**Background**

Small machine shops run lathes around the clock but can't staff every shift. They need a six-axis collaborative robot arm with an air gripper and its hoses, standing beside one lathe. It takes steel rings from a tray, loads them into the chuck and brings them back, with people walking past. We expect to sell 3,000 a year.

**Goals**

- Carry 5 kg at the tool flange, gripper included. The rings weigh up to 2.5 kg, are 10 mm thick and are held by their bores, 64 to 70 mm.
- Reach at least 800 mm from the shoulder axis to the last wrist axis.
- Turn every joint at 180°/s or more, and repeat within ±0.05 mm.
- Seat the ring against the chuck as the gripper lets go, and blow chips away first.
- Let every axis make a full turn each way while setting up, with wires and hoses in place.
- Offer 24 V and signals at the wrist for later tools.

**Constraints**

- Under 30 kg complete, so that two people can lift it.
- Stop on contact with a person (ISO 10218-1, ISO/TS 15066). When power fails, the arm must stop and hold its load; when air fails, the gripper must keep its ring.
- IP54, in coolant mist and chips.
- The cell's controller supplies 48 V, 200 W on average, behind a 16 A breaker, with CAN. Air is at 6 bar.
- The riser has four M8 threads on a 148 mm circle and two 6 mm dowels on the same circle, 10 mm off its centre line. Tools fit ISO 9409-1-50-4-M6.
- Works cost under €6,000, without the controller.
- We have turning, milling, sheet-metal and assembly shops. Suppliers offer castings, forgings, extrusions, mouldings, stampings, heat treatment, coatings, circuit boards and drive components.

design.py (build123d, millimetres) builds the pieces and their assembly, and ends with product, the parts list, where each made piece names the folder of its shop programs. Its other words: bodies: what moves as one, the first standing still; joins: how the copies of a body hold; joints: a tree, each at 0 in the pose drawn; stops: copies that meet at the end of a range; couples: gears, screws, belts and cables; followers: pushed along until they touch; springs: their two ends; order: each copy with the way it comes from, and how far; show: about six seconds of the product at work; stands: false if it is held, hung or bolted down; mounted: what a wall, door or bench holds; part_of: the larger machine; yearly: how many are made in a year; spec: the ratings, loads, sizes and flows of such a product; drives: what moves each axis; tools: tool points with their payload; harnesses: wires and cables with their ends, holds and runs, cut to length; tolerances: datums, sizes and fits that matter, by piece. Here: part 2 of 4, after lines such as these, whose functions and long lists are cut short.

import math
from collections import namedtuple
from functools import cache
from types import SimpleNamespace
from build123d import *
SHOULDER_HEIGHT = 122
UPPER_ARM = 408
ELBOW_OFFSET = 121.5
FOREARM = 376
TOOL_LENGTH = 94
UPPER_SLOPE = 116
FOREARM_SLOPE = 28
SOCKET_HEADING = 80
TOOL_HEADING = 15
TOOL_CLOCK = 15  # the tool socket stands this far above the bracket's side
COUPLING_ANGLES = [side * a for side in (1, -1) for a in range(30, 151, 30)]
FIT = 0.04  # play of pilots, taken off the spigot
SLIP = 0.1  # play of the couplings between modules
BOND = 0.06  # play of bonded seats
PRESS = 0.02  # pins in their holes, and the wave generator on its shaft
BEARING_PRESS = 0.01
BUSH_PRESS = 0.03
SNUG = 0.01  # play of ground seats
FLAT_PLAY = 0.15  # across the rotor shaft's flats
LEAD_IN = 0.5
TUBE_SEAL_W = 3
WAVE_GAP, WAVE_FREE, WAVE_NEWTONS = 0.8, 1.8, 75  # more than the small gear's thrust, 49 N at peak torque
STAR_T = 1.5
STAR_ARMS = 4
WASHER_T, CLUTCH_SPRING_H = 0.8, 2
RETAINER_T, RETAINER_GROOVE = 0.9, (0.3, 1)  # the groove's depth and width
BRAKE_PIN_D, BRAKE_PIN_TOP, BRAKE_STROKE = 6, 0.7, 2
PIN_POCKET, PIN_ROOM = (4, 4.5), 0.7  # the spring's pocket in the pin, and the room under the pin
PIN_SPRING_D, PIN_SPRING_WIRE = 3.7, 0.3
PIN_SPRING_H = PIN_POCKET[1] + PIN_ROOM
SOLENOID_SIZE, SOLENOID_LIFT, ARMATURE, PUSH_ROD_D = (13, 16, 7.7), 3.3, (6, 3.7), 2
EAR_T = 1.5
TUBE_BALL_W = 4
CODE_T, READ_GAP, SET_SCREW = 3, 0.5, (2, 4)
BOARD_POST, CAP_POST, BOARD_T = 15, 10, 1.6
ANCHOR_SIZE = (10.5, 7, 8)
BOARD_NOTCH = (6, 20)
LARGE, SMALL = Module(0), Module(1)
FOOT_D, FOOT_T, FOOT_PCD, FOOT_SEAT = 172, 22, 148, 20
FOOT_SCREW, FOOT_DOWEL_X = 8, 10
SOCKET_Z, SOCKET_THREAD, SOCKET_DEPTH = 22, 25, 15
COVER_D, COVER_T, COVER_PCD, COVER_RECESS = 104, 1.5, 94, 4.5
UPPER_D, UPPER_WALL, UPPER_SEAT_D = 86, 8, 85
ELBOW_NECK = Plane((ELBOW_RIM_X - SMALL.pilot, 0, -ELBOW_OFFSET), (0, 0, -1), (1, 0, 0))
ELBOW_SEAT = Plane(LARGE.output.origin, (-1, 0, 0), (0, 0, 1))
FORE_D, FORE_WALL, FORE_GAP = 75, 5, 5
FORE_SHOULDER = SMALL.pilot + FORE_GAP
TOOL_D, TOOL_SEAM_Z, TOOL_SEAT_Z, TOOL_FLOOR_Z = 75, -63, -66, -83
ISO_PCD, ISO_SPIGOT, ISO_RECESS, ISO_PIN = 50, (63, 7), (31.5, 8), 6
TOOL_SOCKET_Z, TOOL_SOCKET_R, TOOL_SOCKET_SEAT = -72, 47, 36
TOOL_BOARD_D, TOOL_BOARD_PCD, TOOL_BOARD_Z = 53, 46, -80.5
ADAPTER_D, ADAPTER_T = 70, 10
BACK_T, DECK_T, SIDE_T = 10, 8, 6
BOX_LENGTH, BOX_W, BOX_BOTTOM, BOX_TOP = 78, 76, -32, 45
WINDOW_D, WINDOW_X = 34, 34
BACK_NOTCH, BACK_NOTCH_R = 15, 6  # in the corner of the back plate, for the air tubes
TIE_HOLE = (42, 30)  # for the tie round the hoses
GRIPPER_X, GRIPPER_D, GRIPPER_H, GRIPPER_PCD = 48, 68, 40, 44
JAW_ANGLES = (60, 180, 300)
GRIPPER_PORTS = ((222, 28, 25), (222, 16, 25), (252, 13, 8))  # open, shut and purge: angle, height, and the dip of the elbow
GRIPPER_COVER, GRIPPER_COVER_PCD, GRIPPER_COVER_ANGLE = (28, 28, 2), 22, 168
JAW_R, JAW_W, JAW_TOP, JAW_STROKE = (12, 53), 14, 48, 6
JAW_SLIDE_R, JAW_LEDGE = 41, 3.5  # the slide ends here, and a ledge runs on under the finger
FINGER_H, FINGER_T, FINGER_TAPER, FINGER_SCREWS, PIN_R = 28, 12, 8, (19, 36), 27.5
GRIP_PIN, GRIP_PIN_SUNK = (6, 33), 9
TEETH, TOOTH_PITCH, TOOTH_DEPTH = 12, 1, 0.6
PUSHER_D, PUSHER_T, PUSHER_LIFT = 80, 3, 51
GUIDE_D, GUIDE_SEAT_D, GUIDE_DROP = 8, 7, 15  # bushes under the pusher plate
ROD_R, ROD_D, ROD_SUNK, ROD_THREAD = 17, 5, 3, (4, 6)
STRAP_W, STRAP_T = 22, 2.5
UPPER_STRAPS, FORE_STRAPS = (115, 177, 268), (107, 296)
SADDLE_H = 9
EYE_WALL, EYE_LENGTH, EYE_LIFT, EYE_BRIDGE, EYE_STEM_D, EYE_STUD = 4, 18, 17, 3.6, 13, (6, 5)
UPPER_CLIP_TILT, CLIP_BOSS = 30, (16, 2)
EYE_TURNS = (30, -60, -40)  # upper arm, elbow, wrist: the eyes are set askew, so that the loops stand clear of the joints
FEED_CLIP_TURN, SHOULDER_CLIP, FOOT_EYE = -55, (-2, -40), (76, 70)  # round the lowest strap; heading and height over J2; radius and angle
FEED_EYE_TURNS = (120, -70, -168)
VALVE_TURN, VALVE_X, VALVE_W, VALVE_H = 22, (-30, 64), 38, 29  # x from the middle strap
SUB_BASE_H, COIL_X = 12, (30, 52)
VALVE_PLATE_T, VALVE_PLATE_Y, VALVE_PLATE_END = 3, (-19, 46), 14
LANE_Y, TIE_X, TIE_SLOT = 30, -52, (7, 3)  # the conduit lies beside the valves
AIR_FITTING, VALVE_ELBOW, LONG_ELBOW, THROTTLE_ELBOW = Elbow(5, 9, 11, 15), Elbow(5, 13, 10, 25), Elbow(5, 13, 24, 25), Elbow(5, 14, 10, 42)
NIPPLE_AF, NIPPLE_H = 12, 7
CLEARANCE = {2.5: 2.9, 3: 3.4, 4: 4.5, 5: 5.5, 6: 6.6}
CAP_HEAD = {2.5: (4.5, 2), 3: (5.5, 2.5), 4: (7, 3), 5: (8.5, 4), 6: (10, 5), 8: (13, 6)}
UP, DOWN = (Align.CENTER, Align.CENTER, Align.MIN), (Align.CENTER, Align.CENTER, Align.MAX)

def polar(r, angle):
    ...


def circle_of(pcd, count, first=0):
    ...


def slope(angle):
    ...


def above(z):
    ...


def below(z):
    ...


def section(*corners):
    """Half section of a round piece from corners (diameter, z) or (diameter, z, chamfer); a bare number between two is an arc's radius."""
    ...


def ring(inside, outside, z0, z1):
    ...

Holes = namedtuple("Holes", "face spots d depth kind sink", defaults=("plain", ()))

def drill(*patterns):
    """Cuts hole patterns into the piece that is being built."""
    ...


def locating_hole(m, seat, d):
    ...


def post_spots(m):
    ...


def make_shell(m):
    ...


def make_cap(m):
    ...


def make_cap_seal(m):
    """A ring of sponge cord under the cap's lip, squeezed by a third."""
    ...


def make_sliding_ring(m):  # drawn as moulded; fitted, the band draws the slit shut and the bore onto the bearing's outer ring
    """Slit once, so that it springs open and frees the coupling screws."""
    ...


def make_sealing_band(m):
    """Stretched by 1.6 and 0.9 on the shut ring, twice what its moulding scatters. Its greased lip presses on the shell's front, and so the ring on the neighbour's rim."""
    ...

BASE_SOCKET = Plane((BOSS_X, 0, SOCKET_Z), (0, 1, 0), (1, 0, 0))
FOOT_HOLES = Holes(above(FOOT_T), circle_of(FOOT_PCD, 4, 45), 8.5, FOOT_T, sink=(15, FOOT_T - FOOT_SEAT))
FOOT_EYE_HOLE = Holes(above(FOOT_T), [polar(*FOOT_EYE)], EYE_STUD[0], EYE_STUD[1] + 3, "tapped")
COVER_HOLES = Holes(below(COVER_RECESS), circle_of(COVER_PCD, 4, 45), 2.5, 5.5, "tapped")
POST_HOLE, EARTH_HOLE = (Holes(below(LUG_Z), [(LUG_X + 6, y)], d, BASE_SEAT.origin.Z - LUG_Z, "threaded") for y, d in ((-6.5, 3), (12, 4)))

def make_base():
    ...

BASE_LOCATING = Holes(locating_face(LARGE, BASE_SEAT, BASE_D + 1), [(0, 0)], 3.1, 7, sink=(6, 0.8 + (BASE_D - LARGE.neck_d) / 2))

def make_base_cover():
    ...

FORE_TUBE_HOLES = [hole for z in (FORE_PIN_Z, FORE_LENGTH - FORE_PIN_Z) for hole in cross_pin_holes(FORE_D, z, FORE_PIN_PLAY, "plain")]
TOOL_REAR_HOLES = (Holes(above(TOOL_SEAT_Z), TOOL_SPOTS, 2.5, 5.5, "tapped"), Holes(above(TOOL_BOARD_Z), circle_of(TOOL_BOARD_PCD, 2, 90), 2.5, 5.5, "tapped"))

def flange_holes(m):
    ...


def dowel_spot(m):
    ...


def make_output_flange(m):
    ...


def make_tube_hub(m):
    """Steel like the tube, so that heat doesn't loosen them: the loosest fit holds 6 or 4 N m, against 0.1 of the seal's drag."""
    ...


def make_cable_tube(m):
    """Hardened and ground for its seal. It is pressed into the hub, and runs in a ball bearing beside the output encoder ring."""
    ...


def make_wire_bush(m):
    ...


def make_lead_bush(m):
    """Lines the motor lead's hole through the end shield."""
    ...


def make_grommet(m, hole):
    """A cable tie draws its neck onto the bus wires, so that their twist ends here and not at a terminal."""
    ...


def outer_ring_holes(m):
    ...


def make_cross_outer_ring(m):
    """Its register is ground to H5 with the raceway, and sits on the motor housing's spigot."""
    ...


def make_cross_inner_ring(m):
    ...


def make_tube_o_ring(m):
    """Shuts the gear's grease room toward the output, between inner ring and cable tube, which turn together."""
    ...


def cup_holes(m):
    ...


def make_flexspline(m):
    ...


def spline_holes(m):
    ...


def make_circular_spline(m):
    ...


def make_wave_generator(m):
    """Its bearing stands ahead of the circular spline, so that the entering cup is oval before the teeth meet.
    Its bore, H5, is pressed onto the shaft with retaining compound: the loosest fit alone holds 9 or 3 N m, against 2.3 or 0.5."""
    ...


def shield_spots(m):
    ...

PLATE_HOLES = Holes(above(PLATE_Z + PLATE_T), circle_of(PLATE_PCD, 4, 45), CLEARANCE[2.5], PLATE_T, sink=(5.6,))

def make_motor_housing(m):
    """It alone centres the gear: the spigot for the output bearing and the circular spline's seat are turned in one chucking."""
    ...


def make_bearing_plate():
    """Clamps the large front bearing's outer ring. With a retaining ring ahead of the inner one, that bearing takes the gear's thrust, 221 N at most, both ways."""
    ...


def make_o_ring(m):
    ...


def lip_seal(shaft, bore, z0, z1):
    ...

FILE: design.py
@cache
def make_shaft_seal(m):
    return lip_seal(m.shaft_d, m.seal_d, m.seal_z, m.seal_z + m.seal_w)


@cache
def make_tube_seal(m):
    """Keeps the gear's grease from creeping along the cable tube to the brake."""
    return lip_seal(m.tube_d, m.mouth_d, m.shaft_z[0] - TUBE_SEAL_W, m.shaft_z[0])


@cache
def make_stator(m):
    z0, z1, inside, outside = m.stack_z, m.stack_z + m.stack, m.stator_bore + 2, m.stator_d - 3
    with BuildPart() as stator:
        revolve(section((m.stator_bore, z0), (inside, z0), (inside, z0 - m.winding, 1.5), (outside, z0 - m.winding, 1.5), (outside, z0), (m.stator_d, z0, 0.3), (m.stator_d, z1),
                        (outside, z1), (outside, z1 + m.winding, 1.5), (inside, z1 + m.winding, 1.5), (inside, z1), (m.stator_bore, z1)))
    return stator.part


@cache
def make_rotor(m):
    with BuildPart() as rotor:
        revolve(section((m.rotor_bore, m.stack_z, LEAD_IN), (m.stator_bore - 1, m.stack_z), (m.stator_bore - 1, m.stack_z + m.stack), (m.rotor_bore, m.stack_z + m.stack)))
    return rotor.part


def retainer_grooves(m):
    (depth, width), (rear, front) = RETAINER_GROOVE, m.retainer_z
    places = [(m.end_d, rear + RETAINER_T - width), (m.end_d, front), *[(m.shaft_d, m.ball_z[0] - RETAINER_T)] * (m is LARGE)]
    return [(d - 2 * depth, z, z + width) for d, z in places]


def rotor_shaft_section(m, stock=0):
    """With stock on the diameters that are ground. The tip is ground under the wave generator's seat, and leads it on."""
    (front, rear), bore, end, seat = m.shaft_z, m.shaft_bore, m.end_d - SNUG + 2 * stock, m.shaft_d + BEARING_PRESS + 2 * stock
    shoulder, middle, collar = m.ball_z[0] + m.ball_w, m.rotor_bore - BOND, m.rotor_bore + 4
    cam = m.end_d + PRESS + 2 * stock
    tip = [(cam, front, 0.3 + stock)] if stock else [(end, front, 0.3), (end, m.cam_z), (cam, m.cam_z)]
    return section((bore, front), *tip, (cam, m.spline_z), (seat, m.spline_z, 0.15 + stock), (seat, shoulder), (middle, shoulder), (middle, shoulder + 1.5),
                   (collar, shoulder + 1.5), (collar, m.stack_z), (middle, m.stack_z), (middle, m.ball_z[1], 0.3), (seat, m.ball_z[1]), (seat, m.washer_z[0], 0.15 + stock),
                   (end, m.washer_z[0]), (end, rear, 0.3 + stock), (bore, rear))


@cache
def make_rotor_shaft(m):
    with BuildPart() as shaft:
        revolve(rotor_shaft_section(m))
        for d, z0, z1 in retainer_grooves(m):
            revolve(ring(d, d + 2, z0, z1), mode=Mode.SUBTRACT)
        # two flats at each end drive the brake's washers and the wave generator
        with Locations(above(m.washer_z[0]), below(m.spline_z)), GridLocations(m.flats + 4, 0, 2, 1):
            Box(4, m.end_d, 15, align=UP, mode=Mode.SUBTRACT)
    return shaft.part


def bearing_ring(seat, race, w, edge=0.3):
    groove = race - 4 * edge
    with BuildPart() as half:
        revolve(section((seat, 0, edge), (race, 0), (race, 0.3 * w), (groove, 0.4 * w), (groove, 0.6 * w), (race, 0.7 * w), (race, w), (seat, w, edge)))
    return half.part


@cache
def make_ball_inner_ring(m):
    return bearing_ring(m.shaft_d, m.ball_ring_d, m.ball_w)


@cache
def make_ball_outer_ring(m):
    return bearing_ring(m.ball_d, m.ball_ring_d + 0.06, m.ball_w)


@cache
def make_tube_bearing_inner_ring(m):
    return bearing_ring(m.tube_d, m.tube_d + 1.6, TUBE_BALL_W, 0.15)


@cache
def make_tube_bearing_outer_ring(m):
    return bearing_ring(m.tube_ball_d, m.tube_d + 1.66, TUBE_BALL_W, 0.15)


@cache
def make_wave_spring(m):
    z = m.ball_z[1] + m.ball_w
    with BuildPart() as spring:
        revolve(ring(m.seal_d - 1, m.ball_d - 0.8, z, z + WAVE_GAP))
    return spring.part


def brake_place(m):
    return Rot(0, 0, m.brake_angle) * Pos(m.star_r + 0.3 + PUSH_ROD_D / 2, 0, m.shield_z)


def reader_place(m):
    return Rot(0, 0, m.reader_angle) * Pos(m.star_r + 1, 0, m.shield_z)


def anchor_place(m):
    return Pos(m.housing_d / 2, 0, m.shield_z)


SOLENOID_HOLES, READER_HOLES = (Holes(above(EAR_T), [(3, y), (3, -y)], CLEARANCE[2.5], EAR_T) for y in (10.75, 6.25))
ANCHOR_HOLE = Holes(above(EAR_T), [(3 - ANCHOR_SIZE[0], 0)], CLEARANCE[2.5], EAR_T)


def shield_holes(m):
    face, plate = above(m.shield_z), m.shield_z - m.housing_z
    fitted = (brake_place(m), SOLENOID_HOLES), (reader_place(m), READER_HOLES), (anchor_place(m), ANCHOR_HOLE)
    ears = [tuple((place * Pos(*spot)).position)[:2] for place, holes in fitted for spot in holes.spots]
    return (Holes(face, shield_spots(m), CLEARANCE[3], plate, sink=(6, plate - 5.5) if plate > 5.5 else ()), Holes(face, post_spots(m), 3, plate, "threaded"),
            Holes(face, ears, 2.5, plate + 2, "threaded"), Holes(face, [polar(*m.lead_hole)], m.lead_d, plate + 2), Holes(face, brake_guide(m)[0].spots, 1.5, plate + 2))


def brake_guide(m):
    """The brake pin's reamed bore, and the flat floor on which its spring stands."""
    face, spots, floor = above(m.shield_z), [tuple(brake_place(m).position)[:2]], m.brake_pin_length - BRAKE_PIN_TOP + PIN_ROOM
    return Holes(face, spots, BRAKE_PIN_D, floor - 0.5, "reamed"), Holes(face, spots, BRAKE_PIN_D - 0.2, floor)


def end_shield_section(m):
    front, spigot, floor = m.ball_z[1], m.stator_d + 1 - FIT / 2, m.ball_z[1] + m.ball_w + WAVE_GAP
    return section((m.ball_d, front, LEAD_IN), (m.stator_bore, front), (m.stator_bore, front + 0.5), (spigot, front + 0.5, 0.3), (spigot, m.housing_z), (m.board_d, m.housing_z, 0.3),
                   (m.board_d, m.shield_z, 0.3), (m.seal_d - 1, m.shield_z), (m.seal_d - 1, floor), (m.ball_d, floor))


def wire_notch(m):
    with BuildSketch() as notch:
        with Locations((m.board_d / 2, 0)):
            RectangleRounded(2 * BOARD_NOTCH[0], BOARD_NOTCH[1], 3.5)
    return notch.sketch


@cache
def make_end_shield(m):
    with BuildPart() as shield:
        revolve(end_shield_section(m))
        extrude(wire_notch(m), amount=m.shield_z, mode=Mode.SUBTRACT)
        drill(*shield_holes(m), *brake_guide(m))
    return shield.part


# ---- Brake, encoders and board
def star_outline(m):
    """Corners (x, y, radius): four arms on an eight-sided hub."""
    arm, root, tip = 2.5, m.star_r - 7, m.star_r - 0.2
    quarter = [(root, -arm, 1), (tip, -arm, 1), (tip, arm, 1), (root, arm, 1), (*polar(root + 1.5, 45), 6)]
    return [(*tuple(Vector(x, y).rotate(Axis.Z, 360 * k / STAR_ARMS))[:2], r) for k in range(STAR_ARMS) for x, y, r in quarter]


def star_bore(m):
    return m.end_d + 0.2


@cache
def make_brake_star(m):
    """Gripped between two sprung washers: when the brake pin stops it, the rotor slips to rest."""
    with BuildPart() as star:
        with BuildSketch() as plan:
            Polygon(*(corner[:2] for corner in star_outline(m)), align=None)
            for x, y, r in star_outline(m):
                fillet(plan.vertices().sort_by_distance((x, y, 0))[0], r)
            Circle(star_bore(m) / 2, mode=Mode.SUBTRACT)
        extrude(amount=STAR_T)
    return star.part


def washer_bore(m):
    """Diameter and width of the hole that sits on the shaft's flats."""
    return m.end_d + FLAT_PLAY, m.flats + FLAT_PLAY


@cache
def make_brake_washer(m):
    d, width = washer_bore(m)
    with BuildPart() as washer:
        with BuildSketch():
            Circle(m.washer_d / 2)
            Circle(d / 2, mode=Mode.SUBTRACT)
            with GridLocations(width + 1, 0, 2, 1):
                Rectangle(1, d / 2)
        extrude(amount=WASHER_T)
    return washer.part


@cache
def make_brake_spring(m):
    with BuildPart() as spring:
        revolve(ring(m.end_d + 0.6, m.washer_d - 0.4, m.washer_z[1] - CLUTCH_SPRING_H, m.washer_z[1]))
    return spring.part


@cache
def make_retaining_ring(shaft):
    with BuildPart() as retainer:
        revolve(ring(shaft - 2 * RETAINER_GROOVE[0], shaft + 3, 0, RETAINER_T))
    return retainer.part


def brake_pin_section(m, stock=0):
    d, top, (pocket, depth) = BRAKE_PIN_D - FIT + 2 * stock, m.brake_pin_length, PIN_POCKET
    return section((pocket, 0), (d, 0, 0.3 + stock), (d, top, 0.1 + stock), (0, top), (0, depth), (pocket, depth))


@cache
def make_brake_pin(m):
    """Slides in the end shield, parallel to the rotor, so that the star's blow goes into the shield and cannot drive it back.
    Its spring lifts it through the star's thickness in 2.1 ms; a gap between two arms lasts 2.4 ms at full speed."""
    with BuildPart() as pin:
        revolve(brake_pin_section(m))
    return pin.part


@cache
def make_pin_spring():
    with BuildPart() as spring:
        revolve(ring(PIN_SPRING_D - 2 * PIN_SPRING_WIRE, PIN_SPRING_D, 0, PIN_SPRING_H))
    return spring.part


@cache
def make_brake_solenoid():
    """Bridges the brake pin on two feet. A pulse of 48 V gives 2 N against the spring's 1.3 N; a quarter of that voltage then holds."""
    length, width, _ = SOLENOID_SIZE
    with BuildPart() as solenoid:
        Box(length / 2, 2 * SOLENOID_HOLES.spots[0][1] + 5, EAR_T, align=(Align.MIN, Align.CENTER, Align.MIN))
        Box(length / 2, width, SOLENOID_LIFT, align=(Align.MIN, Align.CENTER, Align.MIN))
        Box(length, BRAKE_PIN_D + 2, SOLENOID_LIFT, align=UP, mode=Mode.SUBTRACT)
        with Locations(above(SOLENOID_LIFT)):
            Box(*SOLENOID_SIZE, align=UP)
            Cylinder(PUSH_ROD_D / 2 + 0.03, 1, align=UP, mode=Mode.SUBTRACT)
        with Locations(above(SOLENOID_LIFT + 1)):
            Cylinder(ARMATURE[0] / 2 + 0.03, ARMATURE[1] + BRAKE_STROKE, align=UP, mode=Mode.SUBTRACT)
        drill(SOLENOID_HOLES)
    return solenoid.part


@cache
def make_brake_plunger():
    """The solenoid's armature and push rod, holding the pin down as they do under power."""
    (d, length), seat = ARMATURE, SOLENOID_LIFT + 1
    with BuildPart() as plunger:
        revolve(section((0, BRAKE_PIN_TOP), (PUSH_ROD_D, BRAKE_PIN_TOP), (PUSH_ROD_D, seat), (d, seat), (d, seat + length), (0, seat + length)))
    return plunger.part


def set_screw_holes(m):
    """In the motor encoder ring, onto a flat of the shaft, and in the output encoder ring, onto the tube."""
    return [Holes(Plane((m.code_d / 2, 0, z), (0, 1, 0), (1, 0, 0)), [(0, 0)], SET_SCREW[0], (m.code_d - d) / 2, "threaded")
            for d, z in ((m.flats, m.code_z[0] - CODE_T / 2), (m.tube_d - SNUG, m.code_z[1] + CODE_T / 2))]


@cache
def make_motor_encoder_ring(m):
    """Its track is on the rear face; its hub is ordered with a seat for the cable tube's bearing."""
    front, track, recess, boss = m.retainer_z[0] + 0.3, m.code_z[0], m.retainer_z[0] + RETAINER_GROOVE[1], m.code_d - 7
    seat, rear = m.tube_ball_d - BEARING_PRESS, track + TUBE_BALL_W - 0.2
    with BuildPart() as code:
        revolve(section((m.mouth_d, front), (m.code_d, front), (m.code_d, track), (boss, track), (boss, rear), (seat, rear, 0.3), (seat, track), (seat - 2, track),
                        (seat - 2, m.shaft_z[1]), (m.end_d, m.shaft_z[1]), (m.end_d, recess), (m.mouth_d, recess)))
        drill(set_screw_holes(m)[0])
    return code.part


@cache
def make_output_encoder_ring(m):
    """Its track is on the front face. A feeler sets it 0.3 clear of the tube bearing, which floats on the tube, so no thrust of the rotor reaches it."""
    track, screw = m.code_z[1], set_screw_holes(m)[1]
    with BuildPart() as code:
        revolve(ring(m.tube_d, m.code_d, track, track + CODE_T))
        drill(screw._replace(depth=screw.depth + 1))
    return code.part


READER_FOOT, READER_REACH = (6, 7), 9.8


@cache
def make_encoder_head():
    """Its tongue lies between the two tracks, with a sensor on each side of a steel screen."""
    low, high = (z - SMALL.shield_z + gap for z, gap in zip(SMALL.code_z, (READ_GAP, -READ_GAP)))
    with BuildPart() as head:
        Box(*READER_FOOT, high, align=(Align.MIN, Align.CENTER, Align.MIN))
        with Locations(above(low)):
            Box(READER_REACH, READER_FOOT[1], high - low, align=(Align.MAX, Align.CENTER, Align.MIN))
        Box(READER_FOOT[0], 2 * READER_HOLES.spots[0][1] + 5, EAR_T, align=(Align.MIN, Align.CENTER, Align.MIN))
        drill(READER_HOLES)
    return head.part


@cache
def make_tie_anchor():
    """The wires that come through the neck are tied to its bridge."""
    length, width, height = ANCHOR_SIZE
    with BuildPart() as anchor:
        Box(length, width, EAR_T, align=(Align.MAX, Align.CENTER, Align.MIN))
        Box(4.4, width, height, align=(Align.MAX, Align.CENTER, Align.MIN))
        with Locations((-2.2, 0, height / 2)):
            Box(1.4, width, 3, mode=Mode.SUBTRACT)
        drill(ANCHOR_HOLE)
    return anchor.part


def drive_board_outline(m):
    with BuildSketch() as outline:
        Circle(m.board_d / 2)
        add(wire_notch(m), mode=Mode.SUBTRACT)
        Circle(m.tube_d / 2 + 1, mode=Mode.SUBTRACT)
    return outline.sketch


@cache
def make_drive_board(m):
    with BuildPart() as board:
        extrude(drive_board_outline(m), amount=BOARD_T)
        drill(Holes(above(BOARD_T), post_spots(m), 3.2, BOARD_T))
    return board.part


TOOL_BOARD_HOLES = Holes(above(BOARD_T), TOOL_REAR_HOLES[1].spots, 2.7, BOARD_T)


def make_tool_board():
    with BuildPart() as board:
        Cylinder(TOOL_BOARD_D / 2, BOARD_T, align=UP)
        drill(TOOL_BOARD_HOLES)
    return board.part


STUD, STANDOFF_THREAD = 5, 7


@cache
def make_standoff(length):
    with BuildPart() as standoff:
        with BuildSketch():
            RegularPolygon(2.5, 6, major_radius=False)
        extrude(amount=length)
        Cylinder(1.5, STUD, align=DOWN)
        drill(Holes(above(length), [(0, 0)], 3, STANDOFF_THREAD))
    return standoff.part


def make_base_socket():
    """Round receptacle for power, earth and CAN, M25 x 1.5, with a fluted coupling ring. It comes wired, and is screwed in while its leads are free."""
    with BuildPart() as socket:
        revolve(section((0, -12), (SOCKET_THREAD, -12, 1), (SOCKET_THREAD, 0), (30, 0), (30, 3), (33, 3, 1), (33, 15, 1.5), (23, 15), (23, 4), (0, 4)))
        with Locations(above(4.5)), PolarLocations(18.5, 12):
            Cylinder(3, 9, align=UP, mode=Mode.SUBTRACT)
        with Locations(above(4)), PolarLocations(6, 5):
            Cylinder(1, 8, align=UP)
    return socket.part


def make_tool_socket():
    """Eight-pin M8 receptacle under its knurled dust cap."""
    top = TOOL_SOCKET_R - TOOL_SOCKET_SEAT
    with BuildPart() as socket:
        revolve(section((0, -8), (8, -8, 0.5), (8, 0), (11, 0), (11, 2), (12.5, 2), (12.5, top, 1), (0, top)))
        with Locations(above(3)), PolarLocations(6.5, 18):
            Cylinder(0.6, top, align=UP, mode=Mode.SUBTRACT)
    return socket.part


# ---- Screws and pins
def hex_socket(key, z, depth):
    with BuildSketch(above(z)) as socket:
        RegularPolygon(key / 2, 6, major_radius=False)
    extrude(socket.sketch, amount=-depth, mode=Mode.SUBTRACT)


@cache
def make_cap_screw(d, length):  # ISO 4762
    head, key = CAP_HEAD[d]
    with BuildPart() as screw:
        revolve(section((0, -length), (d, -length, 0.1 * d), (d, 0), (head, 0), (head, d, 0.08 * d), (0, d)))
        hex_socket(key, d, 0.55 * d)
    return screw.part


@cache
def make_countersunk_screw(d, length):  # ISO 10642
    with BuildPart() as screw:
        revolve(section((0, -length), (d, -length, 0.1 * d), (d, -0.62 * d), (2.24 * d, 0), (0, 0)))
        hex_socket(0.62 * d, 0, 0.44 * d)
    return screw.part


@cache
def make_coupling_screw(m):  # ISO 4017, with a captive washer
    """The hardened washer bridges the keyhole's slot: 5 kN on M4 and 2.3 kN on M3 press the flange with 200 MPa, and ten hold 365 and 105 N m."""
    (d, length), (washer, t) = m.coupling_screw, m.coupling_washer
    flats, height = {3: (5.5, 2), 4: (7, 2.8)}[d]
    with BuildPart() as screw:
        with BuildSketch(above(t)):
            RegularPolygon(flats / 2, 6, major_radius=False)
        extrude(amount=height)
        revolve(section((0, t - length), (d, t - length, 0.12 * d), (d, 0), (washer, 0), (washer, t), (0, t)))
    return screw.part


@cache
def make_set_screw():  # ISO 4026
    d, length = SET_SCREW
    with BuildPart() as screw:
        revolve(section((0, -length), (d, -length, 0.12 * d), (d, 0), (0, 0)))
        hex_socket(0.45 * d, 0, 0.6 * d)
    return screw.part


@cache
def make_button_screw():  # ISO 7380, M4 x 12
    with BuildPart() as screw:
        revolve(section((0, -12), (4, -12, 0.48), (4, 0), (7.6, 0), (7.6, 0.33), -4.5, (3.1, 2.2), (0, 2.2)))
        hex_socket(2.5, 2.2, 1.3)
    return screw.part


@cache
def make_dowel(d, length):  # ISO 2338 and ISO 8734
    with BuildPart() as dowel:
        Cylinder(d / 2, length, align=UP)
        chamfer(dowel.edges().filter_by(GeomType.CIRCLE), 0.1 * d)
    return dowel.part


# ---- Gripper bracket. Adapter and back plate: z out of the tool flange, y toward the gripper.
ADAPTER_PIN = polar(ISO_PCD / 2, 180 - TOOL_CLOCK)
ADAPTER_SPOTS = circle_of(ISO_PCD, 4, 45 - TOOL_CLOCK)
ADAPTER_HOLES = (Holes(above(ADAPTER_T), ADAPTER_SPOTS, CLEARANCE[6], ADAPTER_T), Holes(above(ADAPTER_T), [ADAPTER_PIN], ISO_PIN - PRESS, ADAPTER_T, "reamed"))
DECK_Z = BOX_TOP - DECK_T
BACK_SCREW_Z, DECK_SCREW_X = (-22, 6), (18, 66)
BACK_HOLES = (Holes(above(BACK_T), ADAPTER_SPOTS, CLEARANCE[6], BACK_T, sink=(11, 1)), Holes(above(BACK_T), [ADAPTER_PIN], ISO_PIN + 0.1, BACK_T),
              *(Holes(Plane((side * BOX_W / 2, 0, BACK_T / 2), (0, 1, 0), (side, 0, 0)), [(z, 0) for z in BACK_SCREW_Z], 4, 8, "tapped") for side in (1, -1)))
DECK_HOLES = (Holes(below(0), [(GRIPPER_X - ADAPTER_T + x, y) for x, y in circle_of(GRIPPER_PCD, 3)], CLEARANCE[5], DECK_T),
              *(Holes(Plane((0, side * BOX_W / 2, DECK_T / 2), (1, 0, 0), (0, side, 0)), [(x, 0) for x in DECK_SCREW_X], 4, 8, "tapped") for side in (1, -1)))
DECK_PILOT = Holes(below(0), [(GRIPPER_X - ADAPTER_T, 0)], 12, DECK_T, "reamed")
SIDE_HOLES = (Holes(above(SIDE_T), [(BACK_T / 2, z) for z in BACK_SCREW_Z] + [(x, BOX_TOP - DECK_T / 2) for x in DECK_SCREW_X], CLEARANCE[4], SIDE_T),
              Holes(above(SIDE_T), [(WINDOW_X + side * 26, z) for side in (1, -1) for z in (-1, 13)] + [TIE_HOLE], 6.6, SIDE_T),
              Holes(above(SIDE_T), [(WINDOW_X + side * x, z) for side in (1, -1) for x, z in ((26, -8), (18, -18))] + [(WINDOW_X + 26, BACK_SCREW_Z[1])], 3.4, SIDE_T))


def adapter_section():
    spigot = ISO_RECESS[0] - SLIP
    return section((20, -5), (spigot, -5, LEAD_IN), (spigot, 0), (ADAPTER_D, 0, LEAD_IN), (ADAPTER_D, ADAPTER_T, LEAD_IN), (spigot, ADAPTER_T), (spigot, ADAPTER_T + 3, LEAD_IN), (20, ADAPTER_T + 3))


def make_adapter():
    with BuildPart() as adapter:
        revolve(adapter_section())
        drill(*ADAPTER_HOLES)
    return adapter.part


def back_notch():
    with BuildSketch() as notch:
        with Locations((-BOX_W / 2, DECK_Z)):
            RectangleRounded(2 * BACK_NOTCH, 2 * BACK_NOTCH, BACK_NOTCH_R)
    return notch.sketch


def make_bracket_back():
    with BuildPart() as back:
        with Locations((0, BOX_BOTTOM)):
            Box(BOX_W, DECK_Z - BOX_BOTTOM, BACK_T, align=(Align.CENTER, Align.MIN, Align.MIN))
        revolve(section((0, 0), (ISO_RECESS[0] + 1, 0), (ISO_RECESS[0], LEAD_IN), (ISO_RECESS[0], BACK_T), (0, BACK_T)), mode=Mode.SUBTRACT)
        extrude(back_notch(), amount=BACK_T, mode=Mode.SUBTRACT)
        drill(*BACK_HOLES)
    return back.part


def make_bracket_deck():
    with BuildPart() as deck:
        Box(BOX_LENGTH, BOX_W, DECK_T, align=(Align.MIN, Align.CENTER, Align.MIN))
        drill(*DECK_HOLES, DECK_PILOT)
    return deck.part


def side_window():
    with BuildSketch() as window:
        with Locations((WINDOW_X, 1)):
            Circle(WINDOW_D / 2)
        with Locations((WINDOW_X, -11)):
            RectangleRounded(12, 14, 3.5)
    return window.sketch


@cache
def make_bracket_side():
    with BuildPart() as side:
        with Locations((0, BOX_BOTTOM)):
            Box(BOX_LENGTH, BOX_TOP - BOX_BOTTOM, SIDE_T, align=Align.MIN)
        extrude(side_window(), amount=SIDE_T, mode=Mode.SUBTRACT)
        drill(*SIDE_HOLES)
    return side.part


# ---- Gripper: z along its axis; a jaw runs along +x
GRIPPER_HOLES = (Holes(below(0), circle_of(GRIPPER_PCD, 3), 5, 9, "tapped"), Holes(above(GRIPPER_H), circle_of(2 * ROD_R, 3), ROD_THREAD[0], 11, "tapped", (ROD_D + FIT, ROD_SUNK)),
                 *(Holes(Plane((*polar(GRIPPER_D / 2 - 1, angle), z), polar(1, angle - 90), polar(1, angle)), [(0, 0)], 5, 5, "tapped") for angle, z, _ in GRIPPER_PORTS))
BLOW_PORT = Holes(below(-3), [(0, 0)], 5, 5, "tapped")  # air through the gripper's middle clears chips from the chuck
COVER_SEAT = Plane((*polar(GRIPPER_D / 2 - 3.5, GRIPPER_COVER_ANGLE), GRIPPER_COVER[1] / 2 + 2), polar(1, GRIPPER_COVER_ANGLE + 90), polar(1, GRIPPER_COVER_ANGLE))
GRIPPER_COVER_HOLES = Holes(COVER_SEAT, circle_of(GRIPPER_COVER_PCD, 4, 45), 2.5, 5, "tapped")
JAW_HOLES = Holes(above(JAW_TOP - 1), [(r, 0) for r in FINGER_SCREWS], 3, 7, "tapped")
FINGER_HOLES = (Holes(above(FINGER_H), JAW_HOLES.spots, CLEARANCE[3], FINGER_H, sink=(6, FINGER_H - 15)), Holes(above(FINGER_H), [(PIN_R, 0)], GRIP_PIN[0], GRIP_PIN_SUNK + 1, "reamed"))


def jaw_section(play):
    with BuildSketch(Plane.YZ) as tee:
        with Locations((0, GRIPPER_H - 8 - play)):
            Rectangle(JAW_W + 2 * play, JAW_TOP - GRIPPER_H + 8 + play, align=(Align.CENTER, Align.MIN))
            Rectangle(JAW_W + 5 + 2 * play, 4 + 2 * play, align=(Align.CENTER, Align.MIN))
    return tee.sketch


def make_gripper_body():
    with BuildPart() as body:
        Cylinder(GRIPPER_D / 2, GRIPPER_H, align=UP)
        Cylinder((DECK_PILOT.d - FIT) / 2, 3, align=DOWN)
        for angle in JAW_ANGLES:
            extrude(Rot(0, 0, angle) * Pos(JAW_R[0], 0) * jaw_section(0.04), amount=GRIPPER_D / 2, mode=Mode.SUBTRACT)
        for port in GRIPPER_HOLES[2:]:
            with Locations(port.face):
                Cylinder(6, 2, align=UP, mode=Mode.SUBTRACT)
        with Locations(COVER_SEAT):
            Box(GRIPPER_D, GRIPPER_COVER[1] + 0.4, 5, align=UP, mode=Mode.SUBTRACT)
        drill(*GRIPPER_HOLES, GRIPPER_COVER_HOLES, BLOW_PORT, Holes(BLOW_PORT.face, BLOW_PORT.spots, 3, GRIPPER_H + 3))
    return body.part


def make_gripper_cover():
    """It comes on the gripper."""
    width, height, t = GRIPPER_COVER
    with BuildPart() as cover:
        with BuildSketch():
            RectangleRounded(width, height, 2)
        extrude(amount=t)
        drill(Holes(above(t), GRIPPER_COVER_HOLES.spots, CLEARANCE[2.5], t))
    return cover.part

@cache
def make_base_jaw():
    with BuildPart() as jaw:
        extrude(Pos(JAW_R[0], 0) * jaw_section(0), amount=JAW_R[1] - JAW_R[0])
        with Locations((JAW_SLIDE_R, 0, JAW_TOP - JAW_LEDGE)):
            Box(JAW_R[1], 2 * JAW_W, JAW_TOP, align=(Align.MIN, Align.CENTER, Align.MAX), mode=Mode.SUBTRACT)
        with Locations(above(JAW_TOP)):
            Box(4 * JAW_R[1], FINGER_T + 0.1, 2, mode=Mode.SUBTRACT)
        drill(JAW_HOLES)
    return jaw.part


def finger_outline():
    inner, outer = JAW_R[0] + 1, JAW_R[1] - 1
    with BuildSketch(Plane.XZ) as outline:
        Polygon((inner, 0), (outer, 0), (outer - FINGER_TAPER, FINGER_H), (inner + 1, FINGER_H), align=None)
        fillet(outline.vertices().group_by(Axis.Y)[-1], 1.5)
    return outline.sketch


@cache
def make_finger():
    with BuildPart() as finger:
        extrude(finger_outline(), amount=FINGER_T / 2, both=True)
        drill(*FINGER_HOLES)
    return finger.part


def tooth_gaps():
    return [GRIP_PIN[1] - TOOTH_PITCH * k for k in range(TEETH, 0, -1)]


def finger_pin_section(stock=0, teeth=True):
    d, length, half = GRIP_PIN[0] + PRESS + 2 * stock, GRIP_PIN[1], TOOTH_DEPTH * slope(30)
    gaps = [corner for z in tooth_gaps() * teeth for corner in ((d, z - half), (d - 2 * TOOTH_DEPTH, z), (d, z + half))]
    return section((0, 0), (d, 0, LEAD_IN + stock), *gaps, (d, length, 0.4 + stock), (0, length))


@cache
def make_finger_pin():
    with BuildPart() as pin:
        revolve(finger_pin_section())
    return pin.part


GUIDE_HOLES = Holes(above(PUSHER_T), circle_of(2 * ROD_R, 3), GUIDE_SEAT_D, PUSHER_T, "reamed")


def pusher_outline():
    with BuildSketch() as outline:
        Circle(PUSHER_D / 2)
        Circle(8, mode=Mode.SUBTRACT)
        with PolarLocations(PIN_R + 10, 3, JAW_ANGLES[0]):
            SlotCenterToCenter(20, 8, mode=Mode.SUBTRACT)
        fillet([v for v in outline.vertices() if v.Y and math.hypot(v.X, v.Y) > PUSHER_D / 2 - 0.1 and abs(v.Y) > 1], 1.5)
    return outline.sketch


def make_pusher_plate():
    """Sprung, it presses the ring against the lathe's chuck when the fingers let go."""
    with BuildPart() as plate:
        extrude(pusher_outline(), amount=PUSHER_T, dir=(0, 0, 1))
        drill(GUIDE_HOLES)
    return plate.part


def guide_bush_section():
    bore, spigot = ROD_D + SLIP, GUIDE_SEAT_D + BUSH_PRESS
    return section((bore, -GUIDE_DROP), (GUIDE_D, -GUIDE_DROP), (GUIDE_D, 0), (spigot, 0), (spigot, PUSHER_T, 0.3), (bore, PUSHER_T))


@cache
def make_guide_bush():
    """Long enough that a push on the plate's rim doesn't lock it."""
    with BuildPart() as bush:
        revolve(guide_bush_section())
    return bush.part


@cache
def make_guide_screw():
    """Its shoulder stands in a counterbore, which keeps bending off the thread."""
    top, (d, length) = ROD_SUNK + PUSHER_LIFT + PUSHER_T, ROD_THREAD
    with BuildPart() as screw:
        revolve(section((0, -length), (d, -length, 0.4), (d, 0), (ROD_D, 0), (ROD_D, top), (9, top), (9, top + 4, 0.4), (0, top + 4)))
        hex_socket(2.5, top + 4, 2.5)
    return screw.part


SPRING_D, SPRING_WIRE, SPRING_H = 7, 0.6, PUSHER_LIFT - GUIDE_DROP


@cache
def make_pusher_spring():
    with BuildPart() as spring:
        revolve(ring(SPRING_D - 2 * SPRING_WIRE, SPRING_D, 0, SPRING_H))
    return spring.part


@cache
def make_air_fitting():
    """Push-in elbow, M5 to a tube of 4."""
    thread_d, d, lift, reach = AIR_FITTING
    with BuildPart() as fitting:
        with BuildSketch():
            RegularPolygon(4, 6, major_radius=False)
        extrude(amount=5)
        revolve(section((0, -3.5), (thread_d, -3.5, 0.4), (thread_d, 5), (8, 5), (8, 16, 1), (0, 16)))
        with Locations(Plane((reach, 0, lift), z_dir=(1, 0, 0))):
            Cylinder(d / 2, reach, align=DOWN)
            Cylinder(2.05, 8, align=DOWN, mode=Mode.SUBTRACT)
    return fitting.part


@cache
def make_valve_elbow(size):
    """Moulded push-in elbow that swivels on its stud, with a release ring at its mouth."""
    thread_d, d, lift, reach = size
    mouth = Plane((reach, 0, lift), (0, 0, -1), (1, 0, 0))
    with BuildPart() as elbow:
        revolve(section((0, -3.5), (thread_d, -3.5, 0.4), (thread_d, 0), (d - 4, 0), (d - 4, 2), (d, 2, 0.8), (d, lift + d / 2 + 1, 2), (0, lift + d / 2 + 1)))
        revolve(mouth * section((0, -reach), (d - 2, -reach), (d - 2, d / 2 + 1 - reach), (d, d / 2 + 4 - reach), (d, -3, 1), (7, -3), (7, -1.5), (d - 2, -1.5), (d - 2, 0, 0.4),
                                (4.1, 0), (4.1, -8), (0, -8)), Axis(mouth.origin, mouth.z_dir))
    return elbow.part


# ---- Hose pack: z along the limb, +x to the holder
@cache
def make_strap(d):
    """A strap round a tube, with its doubled end and buckle toward +x."""
    with BuildPart() as strap:
        revolve(ring(d, d + 2 * STRAP_T, -STRAP_W / 2, STRAP_W / 2))
        for lift, width, start, arc in ((2.5, STRAP_W, -45, 50), (5, STRAP_W + 2, 5, 16)):
            revolve(Rot(0, 0, start) * ring(d + 1, d + 2 * (STRAP_T + lift), -width / 2, width / 2), revolution_arc=arc)
    return strap.part


def saddle(d, strap=STRAP_T):
    """Adds a foot that sits on a tube, with a passage for the strap."""
    with BuildSketch() as foot:
        Polygon((d / 2 - 8, -24), (d / 2 + 1, -24), (d / 2 + SADDLE_H, -16), (d / 2 + SADDLE_H, 16), (d / 2 + 1, 24), (d / 2 - 8, 24), align=None)
        Circle(d / 2, mode=Mode.SUBTRACT)
    extrude(foot.sketch, amount=STRAP_W / 2 + 3, both=True)
    Cylinder(d / 2 + strap, STRAP_W, mode=Mode.SUBTRACT)


def eye_seat(d, tilt=0):
    out, back = polar(1, tilt)
    face = Plane((d / 2 + SADDLE_H + (CLIP_BOSS[1] if tilt else 0), 0, 0), (back, 0, out), (out, 0, -back))
    return Holes(face, [(0, 0)], EYE_STUD[0], EYE_STUD[1] + 0.5, "threaded")


@cache
def make_conduit_clip(d, tilt=0, strap=STRAP_T):
    seat = eye_seat(d, tilt)
    with BuildPart() as clip:
        with Locations(seat.face):
            Cylinder(CLIP_BOSS[0] / 2, seat.depth + 2, align=DOWN)
        saddle(d, strap)
        with Locations(seat.face):
            Cylinder(CLIP_BOSS[0] / 2, SADDLE_H, align=UP, mode=Mode.SUBTRACT)
        drill(seat)
    return clip.part


@cache
def make_conduit_eye(bore):  # it hinges open and has a rib that grips the conduit's corrugation
    """Its stud clamps it at any angle; the conduit runs along x."""
    (d, length), stem = EYE_STUD, EYE_LIFT - (bore + EYE_WALL) / 2
    with BuildPart() as eye:
        revolve(section((0, -length), (d, -length, 0.5), (d, 0), (EYE_STEM_D, 0), (EYE_STEM_D, stem), (0, stem)))
        with Locations((0, 0, EYE_LIFT)):  # a bridge for a cable tie
            Box(EYE_LENGTH - 4, EYE_WALL, bore / 2 + EYE_WALL + EYE_BRIDGE, align=UP)
            Box(TIE_SLOT[0], EYE_WALL, bore / 2 + EYE_WALL + EYE_BRIDGE / 2, align=UP, mode=Mode.SUBTRACT)
        with Locations(Plane((0, 0, EYE_LIFT), z_dir=(1, 0, 0))):
            Cylinder(bore / 2 + EYE_WALL, EYE_LENGTH)
            Cylinder(bore / 2, EYE_LENGTH, mode=Mode.SUBTRACT)
    return eye.part


SADDLE_SEAT = Plane((UPPER_D / 2 + SADDLE_H, 0, 0), (0, 0, 1), (1, 0, 0))
VALVE_SPOTS, LOWER_SADDLE_X = [(0, 9), (0, -9)], UPPER_STRAPS[0] - UPPER_STRAPS[1]
SADDLE_HOLES = Holes(SADDLE_SEAT, VALVE_SPOTS, 4, 8.5, "threaded")
VALVE_PLATE_HOLES = [Holes(above(VALVE_PLATE_T), [(x, y) for _, y in VALVE_SPOTS], CLEARANCE[4], VALVE_PLATE_T) for x in (LOWER_SADDLE_X, 0)]
VALVE_HOLES = Holes(above(VALVE_H), VALVE_SPOTS, CLEARANCE[4], VALVE_H, sink=(8, VALVE_H - 11))
VALVE_FLANKS = [Plane((0, side * VALVE_W / 2, 0), (-side, 0, 0), (0, side, 0)) for side in (-1, 1)]
VALVE_EXHAUSTS = Holes(VALVE_FLANKS[0], [(x, 22) for x in (24, 14, -10)], 5, 5, "tapped")
SUPPLY_PORT = Holes(VALVE_FLANKS[1], [(6 - VALVE_X[1], 23)], 5, 5, "tapped")
WORK_PORTS = Holes(above(VALVE_H), [(x, y) for _, y in VALVE_SPOTS for x in (12, -12)], 5, 5, "tapped")
VALVE_GLAND = Plane((VALVE_X[1] + 7, -9, 19), z_dir=(1, 0, 0))
NIPPLE_PORT = Holes(above(NIPPLE_H), [(0, 0)], 5, 4.5, "tapped")


@cache
def make_valve_saddle():
    with BuildPart() as mount:
        saddle(UPPER_D)
        drill(SADDLE_HOLES)
    return mount.part


def valve_plate_outline():
    (near, far), low = VALVE_PLATE_Y, LOWER_SADDLE_X - VALVE_PLATE_END
    with BuildSketch() as outline:
        Polygon((low, near), (VALVE_PLATE_END, near), (VALVE_PLATE_END, -near), (TIE_X + VALVE_PLATE_END, far), (TIE_X - VALVE_PLATE_END / 2 - 1, far), (low, -near), align=None)
        fillet(outline.vertices(), 4)
        with Locations(*((TIE_X, y) for y in (LANE_Y - 9, LANE_Y + 9))):
            SlotOverall(*TIE_SLOT, mode=Mode.SUBTRACT)
        with Locations(*(spot for holes in VALVE_PLATE_HOLES for spot in holes.spots)):
            Circle(CLEARANCE[4] / 2, mode=Mode.SUBTRACT)
    return outline.sketch


def make_valve_plate():
    """It bridges the two lower straps, and carries the valves and the conduit's tie."""
    with BuildPart() as plate:
        extrude(valve_plate_outline(), amount=VALVE_PLATE_T)
    return plate.part


def make_valve_block():
    """Two valves side by side on a sub-base; their coils lie between them and the end block, which takes air and cable."""
    low, high = VALVE_X
    with BuildPart() as block:
        with Locations((low, 0, 0)):
            Box(high - low, VALVE_W, VALVE_H, align=(Align.MIN, Align.CENTER, Align.MIN))
        fillet(block.edges().filter_by(Axis.X), 1.5)
        with Locations(*((x, 0, SUB_BASE_H) for x in (low + 8, *COIL_X))):
            Box(1, VALVE_W, VALVE_H, align=UP, mode=Mode.SUBTRACT)
            Box(1, VALVE_W - 4, VALVE_H - SUB_BASE_H - 2, align=UP)
        with Locations((low, 0, SUB_BASE_H)):
            Box(COIL_X[1] - low, 1, VALVE_H, align=(Align.MIN, Align.CENTER, Align.MIN), mode=Mode.SUBTRACT)
        # hoods of the coils, with the buttons that work the valves by hand
        with Locations((sum(COIL_X) / 2, 0, VALVE_H)), GridLocations(0, VALVE_W / 2, 1, 2):
            Box(COIL_X[1] - COIL_X[0] - 4, VALVE_W / 2 - 4, 3, align=UP)
            Cylinder(2.5, 4.5, align=UP)
        with Locations(VALVE_GLAND):
            Cone(6.5, 5, 7, align=DOWN)
        drill(VALVE_HOLES, VALVE_EXHAUSTS, SUPPLY_PORT, WORK_PORTS)
    return block.part


@cache
def make_port_nipple():
    with BuildPart() as nipple:
        with BuildSketch():
            RegularPolygon(NIPPLE_AF / 2, 6, major_radius=False, rotation=30)
        extrude(amount=NIPPLE_H)
        revolve(section((0, -3.5), (5, -3.5, 0.4), (5, 0), (0, 0)))
        drill(NIPPLE_PORT, Holes(NIPPLE_PORT.face, NIPPLE_PORT.spots, 2.5, NIPPLE_H + 3.5))
    return nipple.part


CHECK_PORT = Holes(above(10), [(0, 0)], 5, 5, "tapped")


def make_check_valve():
    """In the supply port: it keeps the grip when the air fails."""
    with BuildPart() as valve:
        with BuildSketch():
            RegularPolygon(4, 6, major_radius=False)
        extrude(amount=CHECK_PORT.face.origin.Z)
        revolve(section((0, -3.5), (5, -3.5, 0.4), (5, 0), (0, 0)))
        drill(CHECK_PORT)
    return valve.part


@cache
def make_silencer():
    with BuildPart() as silencer:
        revolve(section((0, -3.5), (5, -3.5, 0.4), (5, 0), (8, 0), (8, 11, 1), (0, 11)))
    return silencer.part


def rising(angle):
    x, z = polar(1, angle)
    return Vector(x, 0, z)


def frame(origin, x, z):
    return Plane(origin, x, z).location


def point(place, *xyz):
    return (place * Pos(*xyz)).position


def way(place, *xyz):
    return point(place, *xyz) - place.position


def seated(places, *patterns):
    """Where the screws of hole patterns sit, on each of some copies."""
    depth = lambda h: h.sink[1] if len(h.sink) == 2 else (h.sink[0] - 5.6) / 2 if h.sink else 0
    return [place * h.face.location * Pos(*spot, -depth(h)) for place in places for h in patterns for spot in h.spots]


def coupling_screws(m, seats):
    return [seat * Rot(0, 0, angle) * Pos(m.coupling_pcd / 2, 0, m.pilot) * Rot(0, 0, 30) for seat in seats for angle in COUPLING_ANGLES]


SIDEWAYS, VERTICAL = Vector(0, -1, 0), Vector(0, 0, 1)
ALONG_UPPER, ALONG_FORE, ALONG_TOOL = rising(UPPER_SLOPE), rising(FOREARM_SLOPE), Vector(*polar(1, TOOL_HEADING))
J1 = VERTICAL * SHOULDER_HEIGHT
J2 = J1 + SIDEWAYS * LARGE.offset
J3 = J2 + ALONG_UPPER * UPPER_ARM
J4 = J3 - SIDEWAYS * ELBOW_OFFSET + ALONG_FORE * FOREARM
J5 = J4 + SIDEWAYS * SMALL.offset
J6 = J5 - VERTICAL * SMALL.offset

BASE = Rot(0, 0, SOCKET_HEADING)
ELBOW = frame(J3, ALONG_FORE, SIDEWAYS)
BRACKET = frame(J6 + ALONG_TOOL * TOOL_LENGTH, ALONG_TOOL, VERTICAL)
TOOL = frame(J6, way(BRACKET, 0, *polar(1, -TOOL_CLOCK)), -ALONG_TOOL)
MODULES = [LARGE] * 3 + [SMALL] * 3
CASES = [frame(J1, SIDEWAYS, VERTICAL), frame(J2, ALONG_UPPER, SIDEWAYS), frame(J3, -ALONG_UPPER, SIDEWAYS),
         frame(J4, -ALONG_FORE, -SIDEWAYS), frame(J5, -SIDEWAYS, VERTICAL), frame(J6, VERTICAL, -ALONG_TOOL)]
OUTPUTS = [Pos(J1) * BASE, frame(J2, VERTICAL, SIDEWAYS), frame(J3, -ALONG_FORE, SIDEWAYS),
           frame(J4, VERTICAL, -SIDEWAYS), frame(J5, -ALONG_TOOL, VERTICAL), TOOL]
SEATS = [at * m.output.location for m, at in zip(MODULES, OUTPUTS)]
COLLARS = [at * LARGE.neck.location for at in CASES[1:3]]
FORE_ENDS = [ELBOW * ELBOW_NECK.location, CASES[3] * SMALL.neck.location]
ROTORS = [at * Rot(0, 0, m.brake_angle + 180 / STAR_ARMS) for m, at in zip(MODULES, CASES)]
BRAKES = [at * brake_place(m) for m, at in zip(MODULES, CASES)]
BRAKE_FLOORS = [at * Pos(0, 0, -brake_guide(m)[1].depth) for m, at in zip(MODULES, BRAKES)]
READERS = [at * reader_place(m) for m, at in zip(MODULES, CASES)]
ANCHORS = [at * anchor_place(m) for m, at in zip(MODULES, CASES)]
POSTS = [at * Pos(*spot, m.shield_z) for m, at in zip(MODULES, CASES) for spot in post_spots(m)]
LOCATING = [(BASE, BASE_LOCATING), *((at, locating_hole(m, m.neck, m.neck_d)) for m, at in zip(MODULES, CASES)), (ELBOW, locating_hole(LARGE, ELBOW_SEAT, LARGE.neck_d)),
            (ELBOW, locating_hole(SMALL, ELBOW_NECK, SMALL.neck_d)), (TOOL, locating_hole(SMALL, SMALL.output, TOOL_D))]
ADAPTER = BRACKET * Plane.YZ.location
BACK = ADAPTER * Pos(0, 0, ADAPTER_T)
DECK = BRACKET * Pos(ADAPTER_T, 0, DECK_Z)
SIDES = [BRACKET * Pos(ADAPTER_T, y, 0) * Plane.XZ.location for y in (-BOX_W / 2, BOX_W / 2 + SIDE_T)]
GRIPPER = BRACKET * Pos(GRIPPER_X, 0, BOX_TOP)
JAWS = [GRIPPER * Rot(0, 0, angle) for angle in JAW_ANGLES]
FINGERS = [at * Pos(0, 0, JAW_TOP - 1) for at in JAWS]
RODS = seated([GRIPPER], GRIPPER_HOLES[1])
UPPER_BANDS = [CASES[1] * frame((s, 0, 0), (0, 1, 0), (1, 0, 0)) for s in UPPER_STRAPS]
FORE_BANDS = [ELBOW * frame((s, 0, -ELBOW_OFFSET), (0, 1, 0), (1, 0, 0)) for s in FORE_STRAPS]
FEED_CLIP = UPPER_BANDS[0] * Rot(0, 0, FEED_CLIP_TURN) * Rot(180, 0, 0)
SHOULDER_PAD = Pos(J1) * Rot(0, 0, SHOULDER_CLIP[0]) * Pos(0, 0, SHOULDER_CLIP[1])
EYES = [at * Rot(0, 0, -turn) for at, turn in zip(seated(UPPER_BANDS[2:], eye_seat(UPPER_D, UPPER_CLIP_TILT)) + seated(FORE_BANDS, eye_seat(FORE_D)), EYE_TURNS)]
FEED_SEATS = seated([FEED_CLIP], eye_seat(UPPER_D, UPPER_CLIP_TILT)) + seated([SHOULDER_PAD], eye_seat(LARGE.barrel_d)) + seated([BASE], FOOT_EYE_HOLE)
FEED_EYES = [at * Rot(0, 0, -turn) for at, turn in zip(FEED_SEATS, FEED_EYE_TURNS)]
SADDLES = [at * Rot(0, 0, VALVE_TURN) for at in UPPER_BANDS[:2]]
VALVE_PLATE = SADDLES[1] * SADDLE_SEAT.location
VALVE = VALVE_PLATE * Pos(0, 0, VALVE_PLATE_T)
CHECK_VALVE = seated([VALVE], SUPPLY_PORT)[0]
NIPPLES = seated([VALVE], WORK_PORTS)
ELBOWS = [at * Rot(0, 0, turn) for at, turn in zip(seated(NIPPLES, NIPPLE_PORT), (135, 138, 204, 188))]
FITTINGS = [*(at * Rot(0, 0, dip) for at, (*_, dip) in zip(seated([GRIPPER], *GRIPPER_HOLES[2:]), GRIPPER_PORTS)),
            seated([GRIPPER], BLOW_PORT)[0] * Rot(0, 0, -35), *seated([CHECK_VALVE], CHECK_PORT)]
FORE_TUBE = FORE_ENDS[0] * Pos(0, 0, FORE_SHOULDER)
FORE_PINS = seated([FORE_TUBE], *FORE_TUBE_HOLES)
SET_SCREWS = [at * hole.face.location * Pos(0, 0, SET_SCREW[1] - hole.depth) for m, *turning in zip(MODULES, ROTORS, OUTPUTS) for at, hole in zip(turning, set_screw_holes(m))]
GROMMETS = [*(at * Pos(0, 0, m.board_z + BOARD_T) for m, at in zip(MODULES, CASES)), TOOL * below(SMALL.face_z).location]
EARTH, EARTH_LUG_T = seated([BASE], EARTH_HOLE)[0], 0.8

if __name__ == "__main__":
    L, S = LARGE, SMALL
    large, small, large_out, small_out = CASES[:3], CASES[3:], OUTPUTS[:3], OUTPUTS[3:]
    large_rotors, small_rotors = ROTORS[:3], ROTORS[3:]
    assembly = Compound(children=[
        BASE * make_base(),  # Base-1
        *[at * make_cap_screw(FOOT_SCREW, FOOT_SEAT) for at in seated([BASE], FOOT_HOLES)],  # Foot screw
        BASE * Pos(0, 0, COVER_RECESS - COVER_T) * make_base_cover(),  # Base cover-1
        *[at * Pos(0, 0, COVER_T) * make_cap_screw(2.5, 6) for at in seated([BASE], COVER_HOLES)],  # Cover screw
        BASE * BASE_SOCKET.location * make_base_socket(),  # Base socket-1
        seated([BASE], POST_HOLE)[0] * make_standoff(BOARD_POST),  # Base tie post-1
        EARTH * Pos(0, 0, EARTH_LUG_T) * make_cap_screw(4, 8),  # Earth screw-1

        *[at * make_shell(L) for at in large],  # Large shell
        *[at * make_cap(L) for at in large],  # Large cap
        *[at * make_cap_seal(L) for at in large],  # Large cap seal
        *[at * make_sliding_ring(L) for at in large_out],  # Large sliding ring
        *[at * make_sealing_band(L) for at in large_out],  # Large sealing band
        *[at * make_output_flange(L) for at in large_out],  # Large output flange
        *[at * make_coupling_screw(L) for at in coupling_screws(L, SEATS[:3])],  # Large coupling screw
        *[at * make_cap_screw(*L.flange_screw) for at in seated(large_out, flange_holes(L)[0])],  # Large flange screw
        *[at * below(L.inner_z[0]).location * Pos(*dowel_spot(L), -L.flange_dowel[1] / 2) * make_dowel(*L.flange_dowel) for at in large_out],  # Large flange dowel
        *[at * make_tube_hub(L) for at in large_out],  # Large tube hub
        *[at * make_cable_tube(L) for at in large_out],  # Large cable tube
        *[at * below(L.face_z).location * make_wire_bush(L) for at in large_out],  # Large wire bush
        *[at * make_cross_outer_ring(L) for at in large],  # Large crossed roller outer ring
        *[at * make_cross_inner_ring(L) for at in large_out],  # Large crossed roller inner ring
        *[at * Pos(0, 0, L.o_ring_z[1]) * make_tube_o_ring(L) for at in large_out],  # Large tube O-ring
        *[at * make_cap_screw(*L.cross_screw) for at in seated(large, outer_ring_holes(L))],  # Large housing screw
        *[at * make_flexspline(L) for at in large_out],  # Large flexspline
        *[at * make_cap_screw(*L.cup_screw) for at in seated(large_out, cup_holes(L))],  # Large cup screw
        *[at * make_circular_spline(L) for at in large],  # Large circular spline
        *[at * make_cap_screw(*L.spline_screw) for at in seated(large, spline_holes(L))],  # Large spline screw
        *[at * make_wave_generator(L) for at in large_rotors],  # Large wave generator
        *[at * make_motor_housing(L) for at in large],  # Large motor housing
        *[at * Pos(0, 0, L.o_ring_z[0]) * make_o_ring(L) for at in large],  # Large O-ring
        *[at * make_shaft_seal(L) for at in large],  # Large shaft seal
        *[at * make_tube_seal(L) for at in large],  # Large tube seal
        *[at * make_stator(L) for at in large],  # Large stator
        *[at * make_rotor(L) for at in large],  # Large rotor
        *[at * make_rotor_shaft(L) for at in large_rotors],  # Large rotor shaft
        *[at * Pos(0, 0, z) * make_ball_inner_ring(L) for at in large for z in L.ball_z],  # Large ball bearing inner ring
        *[at * Pos(0, 0, z) * make_ball_outer_ring(L) for at in large for z in L.ball_z],  # Large ball bearing outer ring
        *[at * make_bearing_plate() for at in large],  # Bearing plate
        *[at * make_countersunk_screw(2.5, 8) for at in seated(large, PLATE_HOLES)],  # Plate screw
        *[at * Pos(0, 0, L.ball_z[0] - RETAINER_T) * make_retaining_ring(L.shaft_d) for at in large],  # Shaft retaining ring
        *[at * make_wave_spring(L) for at in large],  # Large wave spring
        *[at * make_end_shield(L) for at in large],  # Large end shield
        *[at * make_lead_bush(L) for at in seated(large, shield_holes(L)[3])],  # Large lead bush
        *[at * Pos(0, 0, z) * make_brake_washer(L) for at in large_rotors for z in L.washer_z],  # Large brake washer
        *[at * make_brake_spring(L) for at in large],  # Large brake spring
        *[at * Pos(0, 0, L.star_z) * make_brake_star(L) for at in large_rotors],  # Large brake star
        *[at * Pos(0, 0, PIN_ROOM) * make_brake_pin(L) for at in BRAKE_FLOORS[:3]],  # Large brake pin
        *[at * Pos(0, 0, z) * make_retaining_ring(L.end_d) for at in large for z in L.retainer_z],  # Large retaining ring
        *[at * make_motor_encoder_ring(L) for at in large_rotors],  # Large motor encoder ring
        *[at * Pos(0, 0, L.code_z[0]) * make_tube_bearing_outer_ring(L) for at in large],  # Large tube bearing outer ring
        *[at * Pos(0, 0, L.code_z[0]) * make_tube_bearing_inner_ring(L) for at in large],  # Large tube bearing inner ring
        *[at * make_output_encoder_ring(L) for at in large_out],  # Large output encoder ring
        *[at * Pos(0, 0, L.board_z) * make_drive_board(L) for at in large],  # Large drive board
        *[at * make_grommet(L, L.tube_d + 2) for at in GROMMETS[:3]],  # Large grommet

        *[at * make_shell(S) for at in small],  # Small shell
        *[at * make_cap(S) for at in small],  # Small cap
        *[at * make_cap_seal(S) for at in small],  # Small cap seal
        *[at * make_sliding_ring(S) for at in small_out],  # Small sliding ring
        *[at * make_sealing_band(S) for at in small_out],  # Small sealing band
        *[at * make_output_flange(S) for at in small_out],  # Small output flange
        *[at * make_coupling_screw(S) for at in coupling_screws(S, SEATS[3:])],  # Small coupling screw
        *[at * make_cap_screw(*S.flange_screw) for at in seated(small_out, flange_holes(S)[0])],  # Small flange screw
        *[at * below(S.inner_z[0]).location * Pos(*dowel_spot(S), -S.flange_dowel[1] / 2) * make_dowel(*S.flange_dowel) for at in small_out],  # Small flange dowel
        *[at * make_tube_hub(S) for at in small_out],  # Small tube hub
        *[at * make_cable_tube(S) for at in small_out],  # Small cable tube
        *[at * below(S.face_z).location * make_wire_bush(S) for at in small_out[:2]],  # Small wire bush
        *[at * make_cross_outer_ring(S) for at in small],  # Small crossed roller outer ring
        *[at * make_cross_inner_ring(S) for at in small_out],  # Small crossed roller inner ring
        *[at * Pos(0, 0, S.o_ring_z[1]) * make_tube_o_ring(S) for at in small_out],  # Small tube O-ring
        *[at * make_cap_screw(*S.cross_screw) for at in seated(small, outer_ring_holes(S))],  # Small housing screw
        *[at * make_flexspline(S) for at in small_out],  # Small flexspline
        *[at * make_cap_screw(*S.cup_screw) for at in seated(small_out, cup_holes(S))],  # Small cup screw
        *[at * make_circular_spline(S) for at in small],  # Small circular spline
        *[at * make_cap_screw(*S.spline_screw) for at in seated(small, spline_holes(S))],  # Small spline screw
        *[at * make_wave_generator(S) for at in small_rotors],  # Small wave generator
        *[at * make_motor_housing(S) for at in small],  # Small motor housing
        *[at * Pos(0, 0, S.o_ring_z[0]) * make_o_ring(S) for at in small],  # Small O-ring
        *[at * make_shaft_seal(S) for at in small],  # Small shaft seal
        *[at * make_tube_seal(S) for at in small],  # Small tube seal
        *[at * make_stator(S) for at in small],  # Small stator
        *[at * make_rotor(S) for at in small],  # Small rotor
        *[at * make_rotor_shaft(S) for at in small_rotors],  # Small rotor shaft
        *[at * Pos(0, 0, z) * make_ball_inner_ring(S) for at in small for z in S.ball_z],  # Small ball bearing inner ring
        *[at * Pos(0, 0, z) * make_ball_outer_ring(S) for at in small for z in S.ball_z],  # Small ball bearing outer ring
        *[at * make_wave_spring(S) for at in small],  # Small wave spring
        *[at * make_end_shield(S) for at in small],  # Small end shield
        *[at * make_lead_bush(S) for at in seated(small, shield_holes(S)[3])],  # Small lead bush
        *[at * Pos(0, 0, z) * make_brake_washer(S) for at in small_rotors for z in S.washer_z],  # Small brake washer
        *[at * make_brake_spring(S) for at in small],  # Small brake spring
        *[at * Pos(0, 0, S.star_z) * make_brake_star(S) for at in small_rotors],  # Small brake star
